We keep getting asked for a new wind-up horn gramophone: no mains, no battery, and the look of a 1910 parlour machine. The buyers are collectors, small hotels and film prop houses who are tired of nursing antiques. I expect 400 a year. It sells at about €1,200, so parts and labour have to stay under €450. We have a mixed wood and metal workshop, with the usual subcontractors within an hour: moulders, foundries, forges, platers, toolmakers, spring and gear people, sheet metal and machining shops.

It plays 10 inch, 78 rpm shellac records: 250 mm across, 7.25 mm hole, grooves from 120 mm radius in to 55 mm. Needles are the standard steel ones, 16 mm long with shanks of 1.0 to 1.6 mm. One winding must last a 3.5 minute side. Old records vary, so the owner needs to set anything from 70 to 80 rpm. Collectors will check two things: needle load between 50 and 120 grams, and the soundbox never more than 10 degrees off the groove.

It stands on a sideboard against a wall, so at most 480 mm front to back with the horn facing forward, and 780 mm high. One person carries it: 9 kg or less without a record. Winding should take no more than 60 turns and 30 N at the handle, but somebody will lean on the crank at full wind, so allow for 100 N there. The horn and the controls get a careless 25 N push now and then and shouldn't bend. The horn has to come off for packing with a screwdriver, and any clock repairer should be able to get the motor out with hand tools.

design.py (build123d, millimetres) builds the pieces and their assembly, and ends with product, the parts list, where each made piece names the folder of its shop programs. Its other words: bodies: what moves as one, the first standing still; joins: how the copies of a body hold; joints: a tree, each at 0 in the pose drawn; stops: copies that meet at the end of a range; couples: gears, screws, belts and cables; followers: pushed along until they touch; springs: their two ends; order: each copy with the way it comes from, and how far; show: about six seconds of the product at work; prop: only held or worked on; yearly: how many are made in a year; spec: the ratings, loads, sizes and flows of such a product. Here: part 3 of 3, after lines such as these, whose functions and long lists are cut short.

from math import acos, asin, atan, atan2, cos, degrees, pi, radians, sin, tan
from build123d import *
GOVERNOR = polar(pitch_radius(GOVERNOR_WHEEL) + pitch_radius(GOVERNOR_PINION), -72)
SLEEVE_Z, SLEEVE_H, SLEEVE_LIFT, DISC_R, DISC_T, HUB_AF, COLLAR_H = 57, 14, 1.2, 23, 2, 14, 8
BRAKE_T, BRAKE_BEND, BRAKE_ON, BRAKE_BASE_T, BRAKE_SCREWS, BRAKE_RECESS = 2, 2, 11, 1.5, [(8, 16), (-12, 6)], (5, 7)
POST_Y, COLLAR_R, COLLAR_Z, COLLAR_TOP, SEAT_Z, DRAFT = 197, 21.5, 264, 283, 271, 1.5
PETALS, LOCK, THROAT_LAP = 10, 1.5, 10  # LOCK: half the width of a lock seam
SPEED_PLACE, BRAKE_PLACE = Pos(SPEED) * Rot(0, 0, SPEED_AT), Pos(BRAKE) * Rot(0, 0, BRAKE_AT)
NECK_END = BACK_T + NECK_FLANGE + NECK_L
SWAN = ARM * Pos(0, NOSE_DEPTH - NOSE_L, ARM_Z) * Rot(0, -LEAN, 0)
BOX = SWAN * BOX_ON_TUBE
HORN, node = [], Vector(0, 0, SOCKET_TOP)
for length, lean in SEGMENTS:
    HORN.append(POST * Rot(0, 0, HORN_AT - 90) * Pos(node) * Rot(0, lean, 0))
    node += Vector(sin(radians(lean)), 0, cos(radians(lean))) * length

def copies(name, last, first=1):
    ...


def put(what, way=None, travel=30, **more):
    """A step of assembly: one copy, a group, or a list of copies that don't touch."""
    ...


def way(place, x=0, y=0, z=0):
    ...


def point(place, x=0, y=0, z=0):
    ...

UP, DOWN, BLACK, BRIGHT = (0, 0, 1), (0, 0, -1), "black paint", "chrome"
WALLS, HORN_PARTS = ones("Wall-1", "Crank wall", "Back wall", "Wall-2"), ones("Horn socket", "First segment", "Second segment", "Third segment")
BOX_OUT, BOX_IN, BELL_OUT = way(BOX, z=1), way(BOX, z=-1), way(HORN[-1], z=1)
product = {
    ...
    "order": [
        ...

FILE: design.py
        {"group": "fast pair", "steps": [put("@spindle"), put("@governor", tuple(GOVERNOR.normalized()), 20)]},  # their helical teeth are meshed first
        {"group": "speed", "steps": [put("Speed shaft"), put("Speed cam", DOWN)]},
        {"group": "pad", "steps": [put("Pad post"), put("Pad arm", (0, -1, 0), 10), put("Pad pivot", (0, -1, 0), 20), put("Felt pad-1", DOWN, 10), put("Trim screw", UP, 20)]},

        {"group": "winder", "steps": [put("Winding shaft"), put("Bearing block-1", (-1, 0, 0)), put("Bearing block-2", (1, 0, 0), 40), put("Ratchet", (-1, 0, 0), 10),
                                      put("Pawl", (-1, 0, 0), 10), put("Pawl screw", (-1, 0, 0), 15)]},
        {"group": "brake", "steps": [put("Brake base"), put("Brake lever", UP), put("Brake washer", UP), put("Brake screw", UP), put("Brake nut", DOWN), put("Felt pad-2", way(BRAKE_PLACE, y=-1), 10)]},
        {"group": "top plate", "steps": [put("Top plate"), put(["Spindle bush", "Governor bush", "Second bush-2", "Spring guide"], UP, 15)]},
        {"group": "deck", "steps": [
            put("Bottom plate"), put([*copies("Step bearing", 2), "Second bush-1"], UP, 15), put(copies("Ball", 2), UP, 15),
            put(copies("Pillar", 3), UP, 10), put(copies("Pillar washer", 3), DOWN, 15), put(copies("Pillar screw", 3), DOWN, 15),
            put("Speed washer", UP, 90), put("@speed", UP, 90), put("@second", UP, 90), put("@barrel", UP, 90), put("@fast pair", UP, 110),
            put("@pad", path=[[0, 0, 3], [0, 8, 0], [100, 0, 0]]), put(copies("Post screw", 2), DOWN, 15),
            put("@top plate", UP, 80), put(copies("Hanger", 3), UP, 15), put("Cross pin-1", (1, 0, 0), 20), put("Winding wheel", UP, 25), put("Arbor pin", (0, 1, 0), 45),
            put("Pawl spring", UP), put("@winder", path=[[0, -5, 0], [0, 0, 80]]), put(copies("Block screw", 4), UP),
            put(copies("Rubber washer", 3), UP), put("Top board", UP, 50), put(copies("Rubber washer", 6, 4), UP), put(copies("Motor washer", 3), UP), put(copies("Motor bolt", 3), UP),
            put("Speed scale", UP), put("@brake", UP), put(copies("Deck screw", 4), UP), put("Speed lever", UP), put("Lever washer", UP), put("Lever screw", UP)]},
        {"group": "bracket", "steps": [put("Bracket"), put("Horn nipple", UP), put("Stop pin", (0, 1, 0), 20)]},
        put("@bracket", (0, 1, 0)), put(copies("Bracket bolt", 4), (0, 1, 0)),
        *(put(copies(name, 4), path=[[0, -20, 0], [0, -40, 0], [0, 0, 100]]) for name in ("Bracket washer", "Bracket nut")),
        put("@deck", UP, 260), put(copies("Board screw", 4), UP), put("Floor", DOWN), put(copies("Floor screw", 4), DOWN),
        {"group": "platter", "steps": [put("Platter"), put("Platter hub", DOWN), put("Mat", UP)]},
        put("@platter", path=[[0, 0, 30], [0, -300, 0]]), put("Record", path=[[0, 0, 15], [0, -300, 0]]),
        put("Crank", (1, 0, 0), 80), put("Grip", (1, 0, 0), 65), put("Grip pin", (1, 0, 0), 55),
        {"group": "arm", "steps": [put("Arm elbow"), put("Swan neck", way(SWAN, y=-1)), put("Swivel screw", DOWN, 10)]},
        put("@arm", path=[[0, 0, -7.5], [0, -60, 0], [0, 0, 30]]), put("Pivot nut", (0, -1, 0), 20), put("Arm pivot", path=[[0, 0, -21], [30, 0, 0]]),
        {"group": "needle bar", "steps": [put("Needle chuck"), put("Needle bar", way(BOX, y=1), 10), put("Diaphragm nut-1", BOX_IN, 10)]},
        {"group": "soundbox", "steps": [
            put("Soundbox ring"), put("Soundbox cover", BOX_IN, 20), put("@needle bar", BOX_OUT, 20), put("Bar pivot-1", way(BOX, x=1), 20), put("Bar pivot-2", way(BOX, x=-1), 20),
            *(put(name, BOX_IN, 20) for name in ("Gasket-2", "Diaphragm", "Diaphragm nut-2", "Gasket-1", "Soundbox back", "Soundbox neck", copies("Soundbox screw", 6))),
            put("Needle", way(BOX, y=-1), 20), put("Thumb screw", BOX_OUT, 10)]},
        put("@soundbox", BOX_OUT, 20), put("Set screw-2", way(BOX, x=1), 10),
        {"group": "bell", "steps": [put("Petal-1"), *(put(name, BELL_OUT, 260) for name in copies("Petal", PETALS, 2))]},
        {"group": "horn", "steps": [put(HORN_PARTS[0]), *(put(name, way(place, z=1)) for name, place in zip(HORN_PARTS[1:], HORN)), put("@bell", BELL_OUT)]},
        put("@horn", UP, 40), put("Horn screw", (0, 1, 0), 15),
    ],

    "show": [
        {"move": {"soundbox": 40, "brake": BRAKE_ON}, "seconds": 0.7},
        {"move": {"crank": 720}, "seconds": 1.6, "steady": True},
        {"move": {"soundbox": 0, "brake": 0, "sleeve": SLEEVE_LIFT}, "seconds": 0.8},
        {"move": {"barrel": 40, "arm": -20}, "seconds": 3, "steady": True},
    ],

    "spec": {
        "size": [None, None, 700],
        "work": [{"drive": "crank", "by": "hand", "out": "arbor", "travel": 90, "newtons": 2100}],
        "loads": [{"joint": "crank", "newtons": 100}],
        "flows": [{"of": "air", "bar": 0, "in": point(BOX, z=-NECK_END), "out": [0, POST_Y, COLLAR_Z - 5], "bore": 12}],  # sound, in the arm; the horn only widens
    },
}
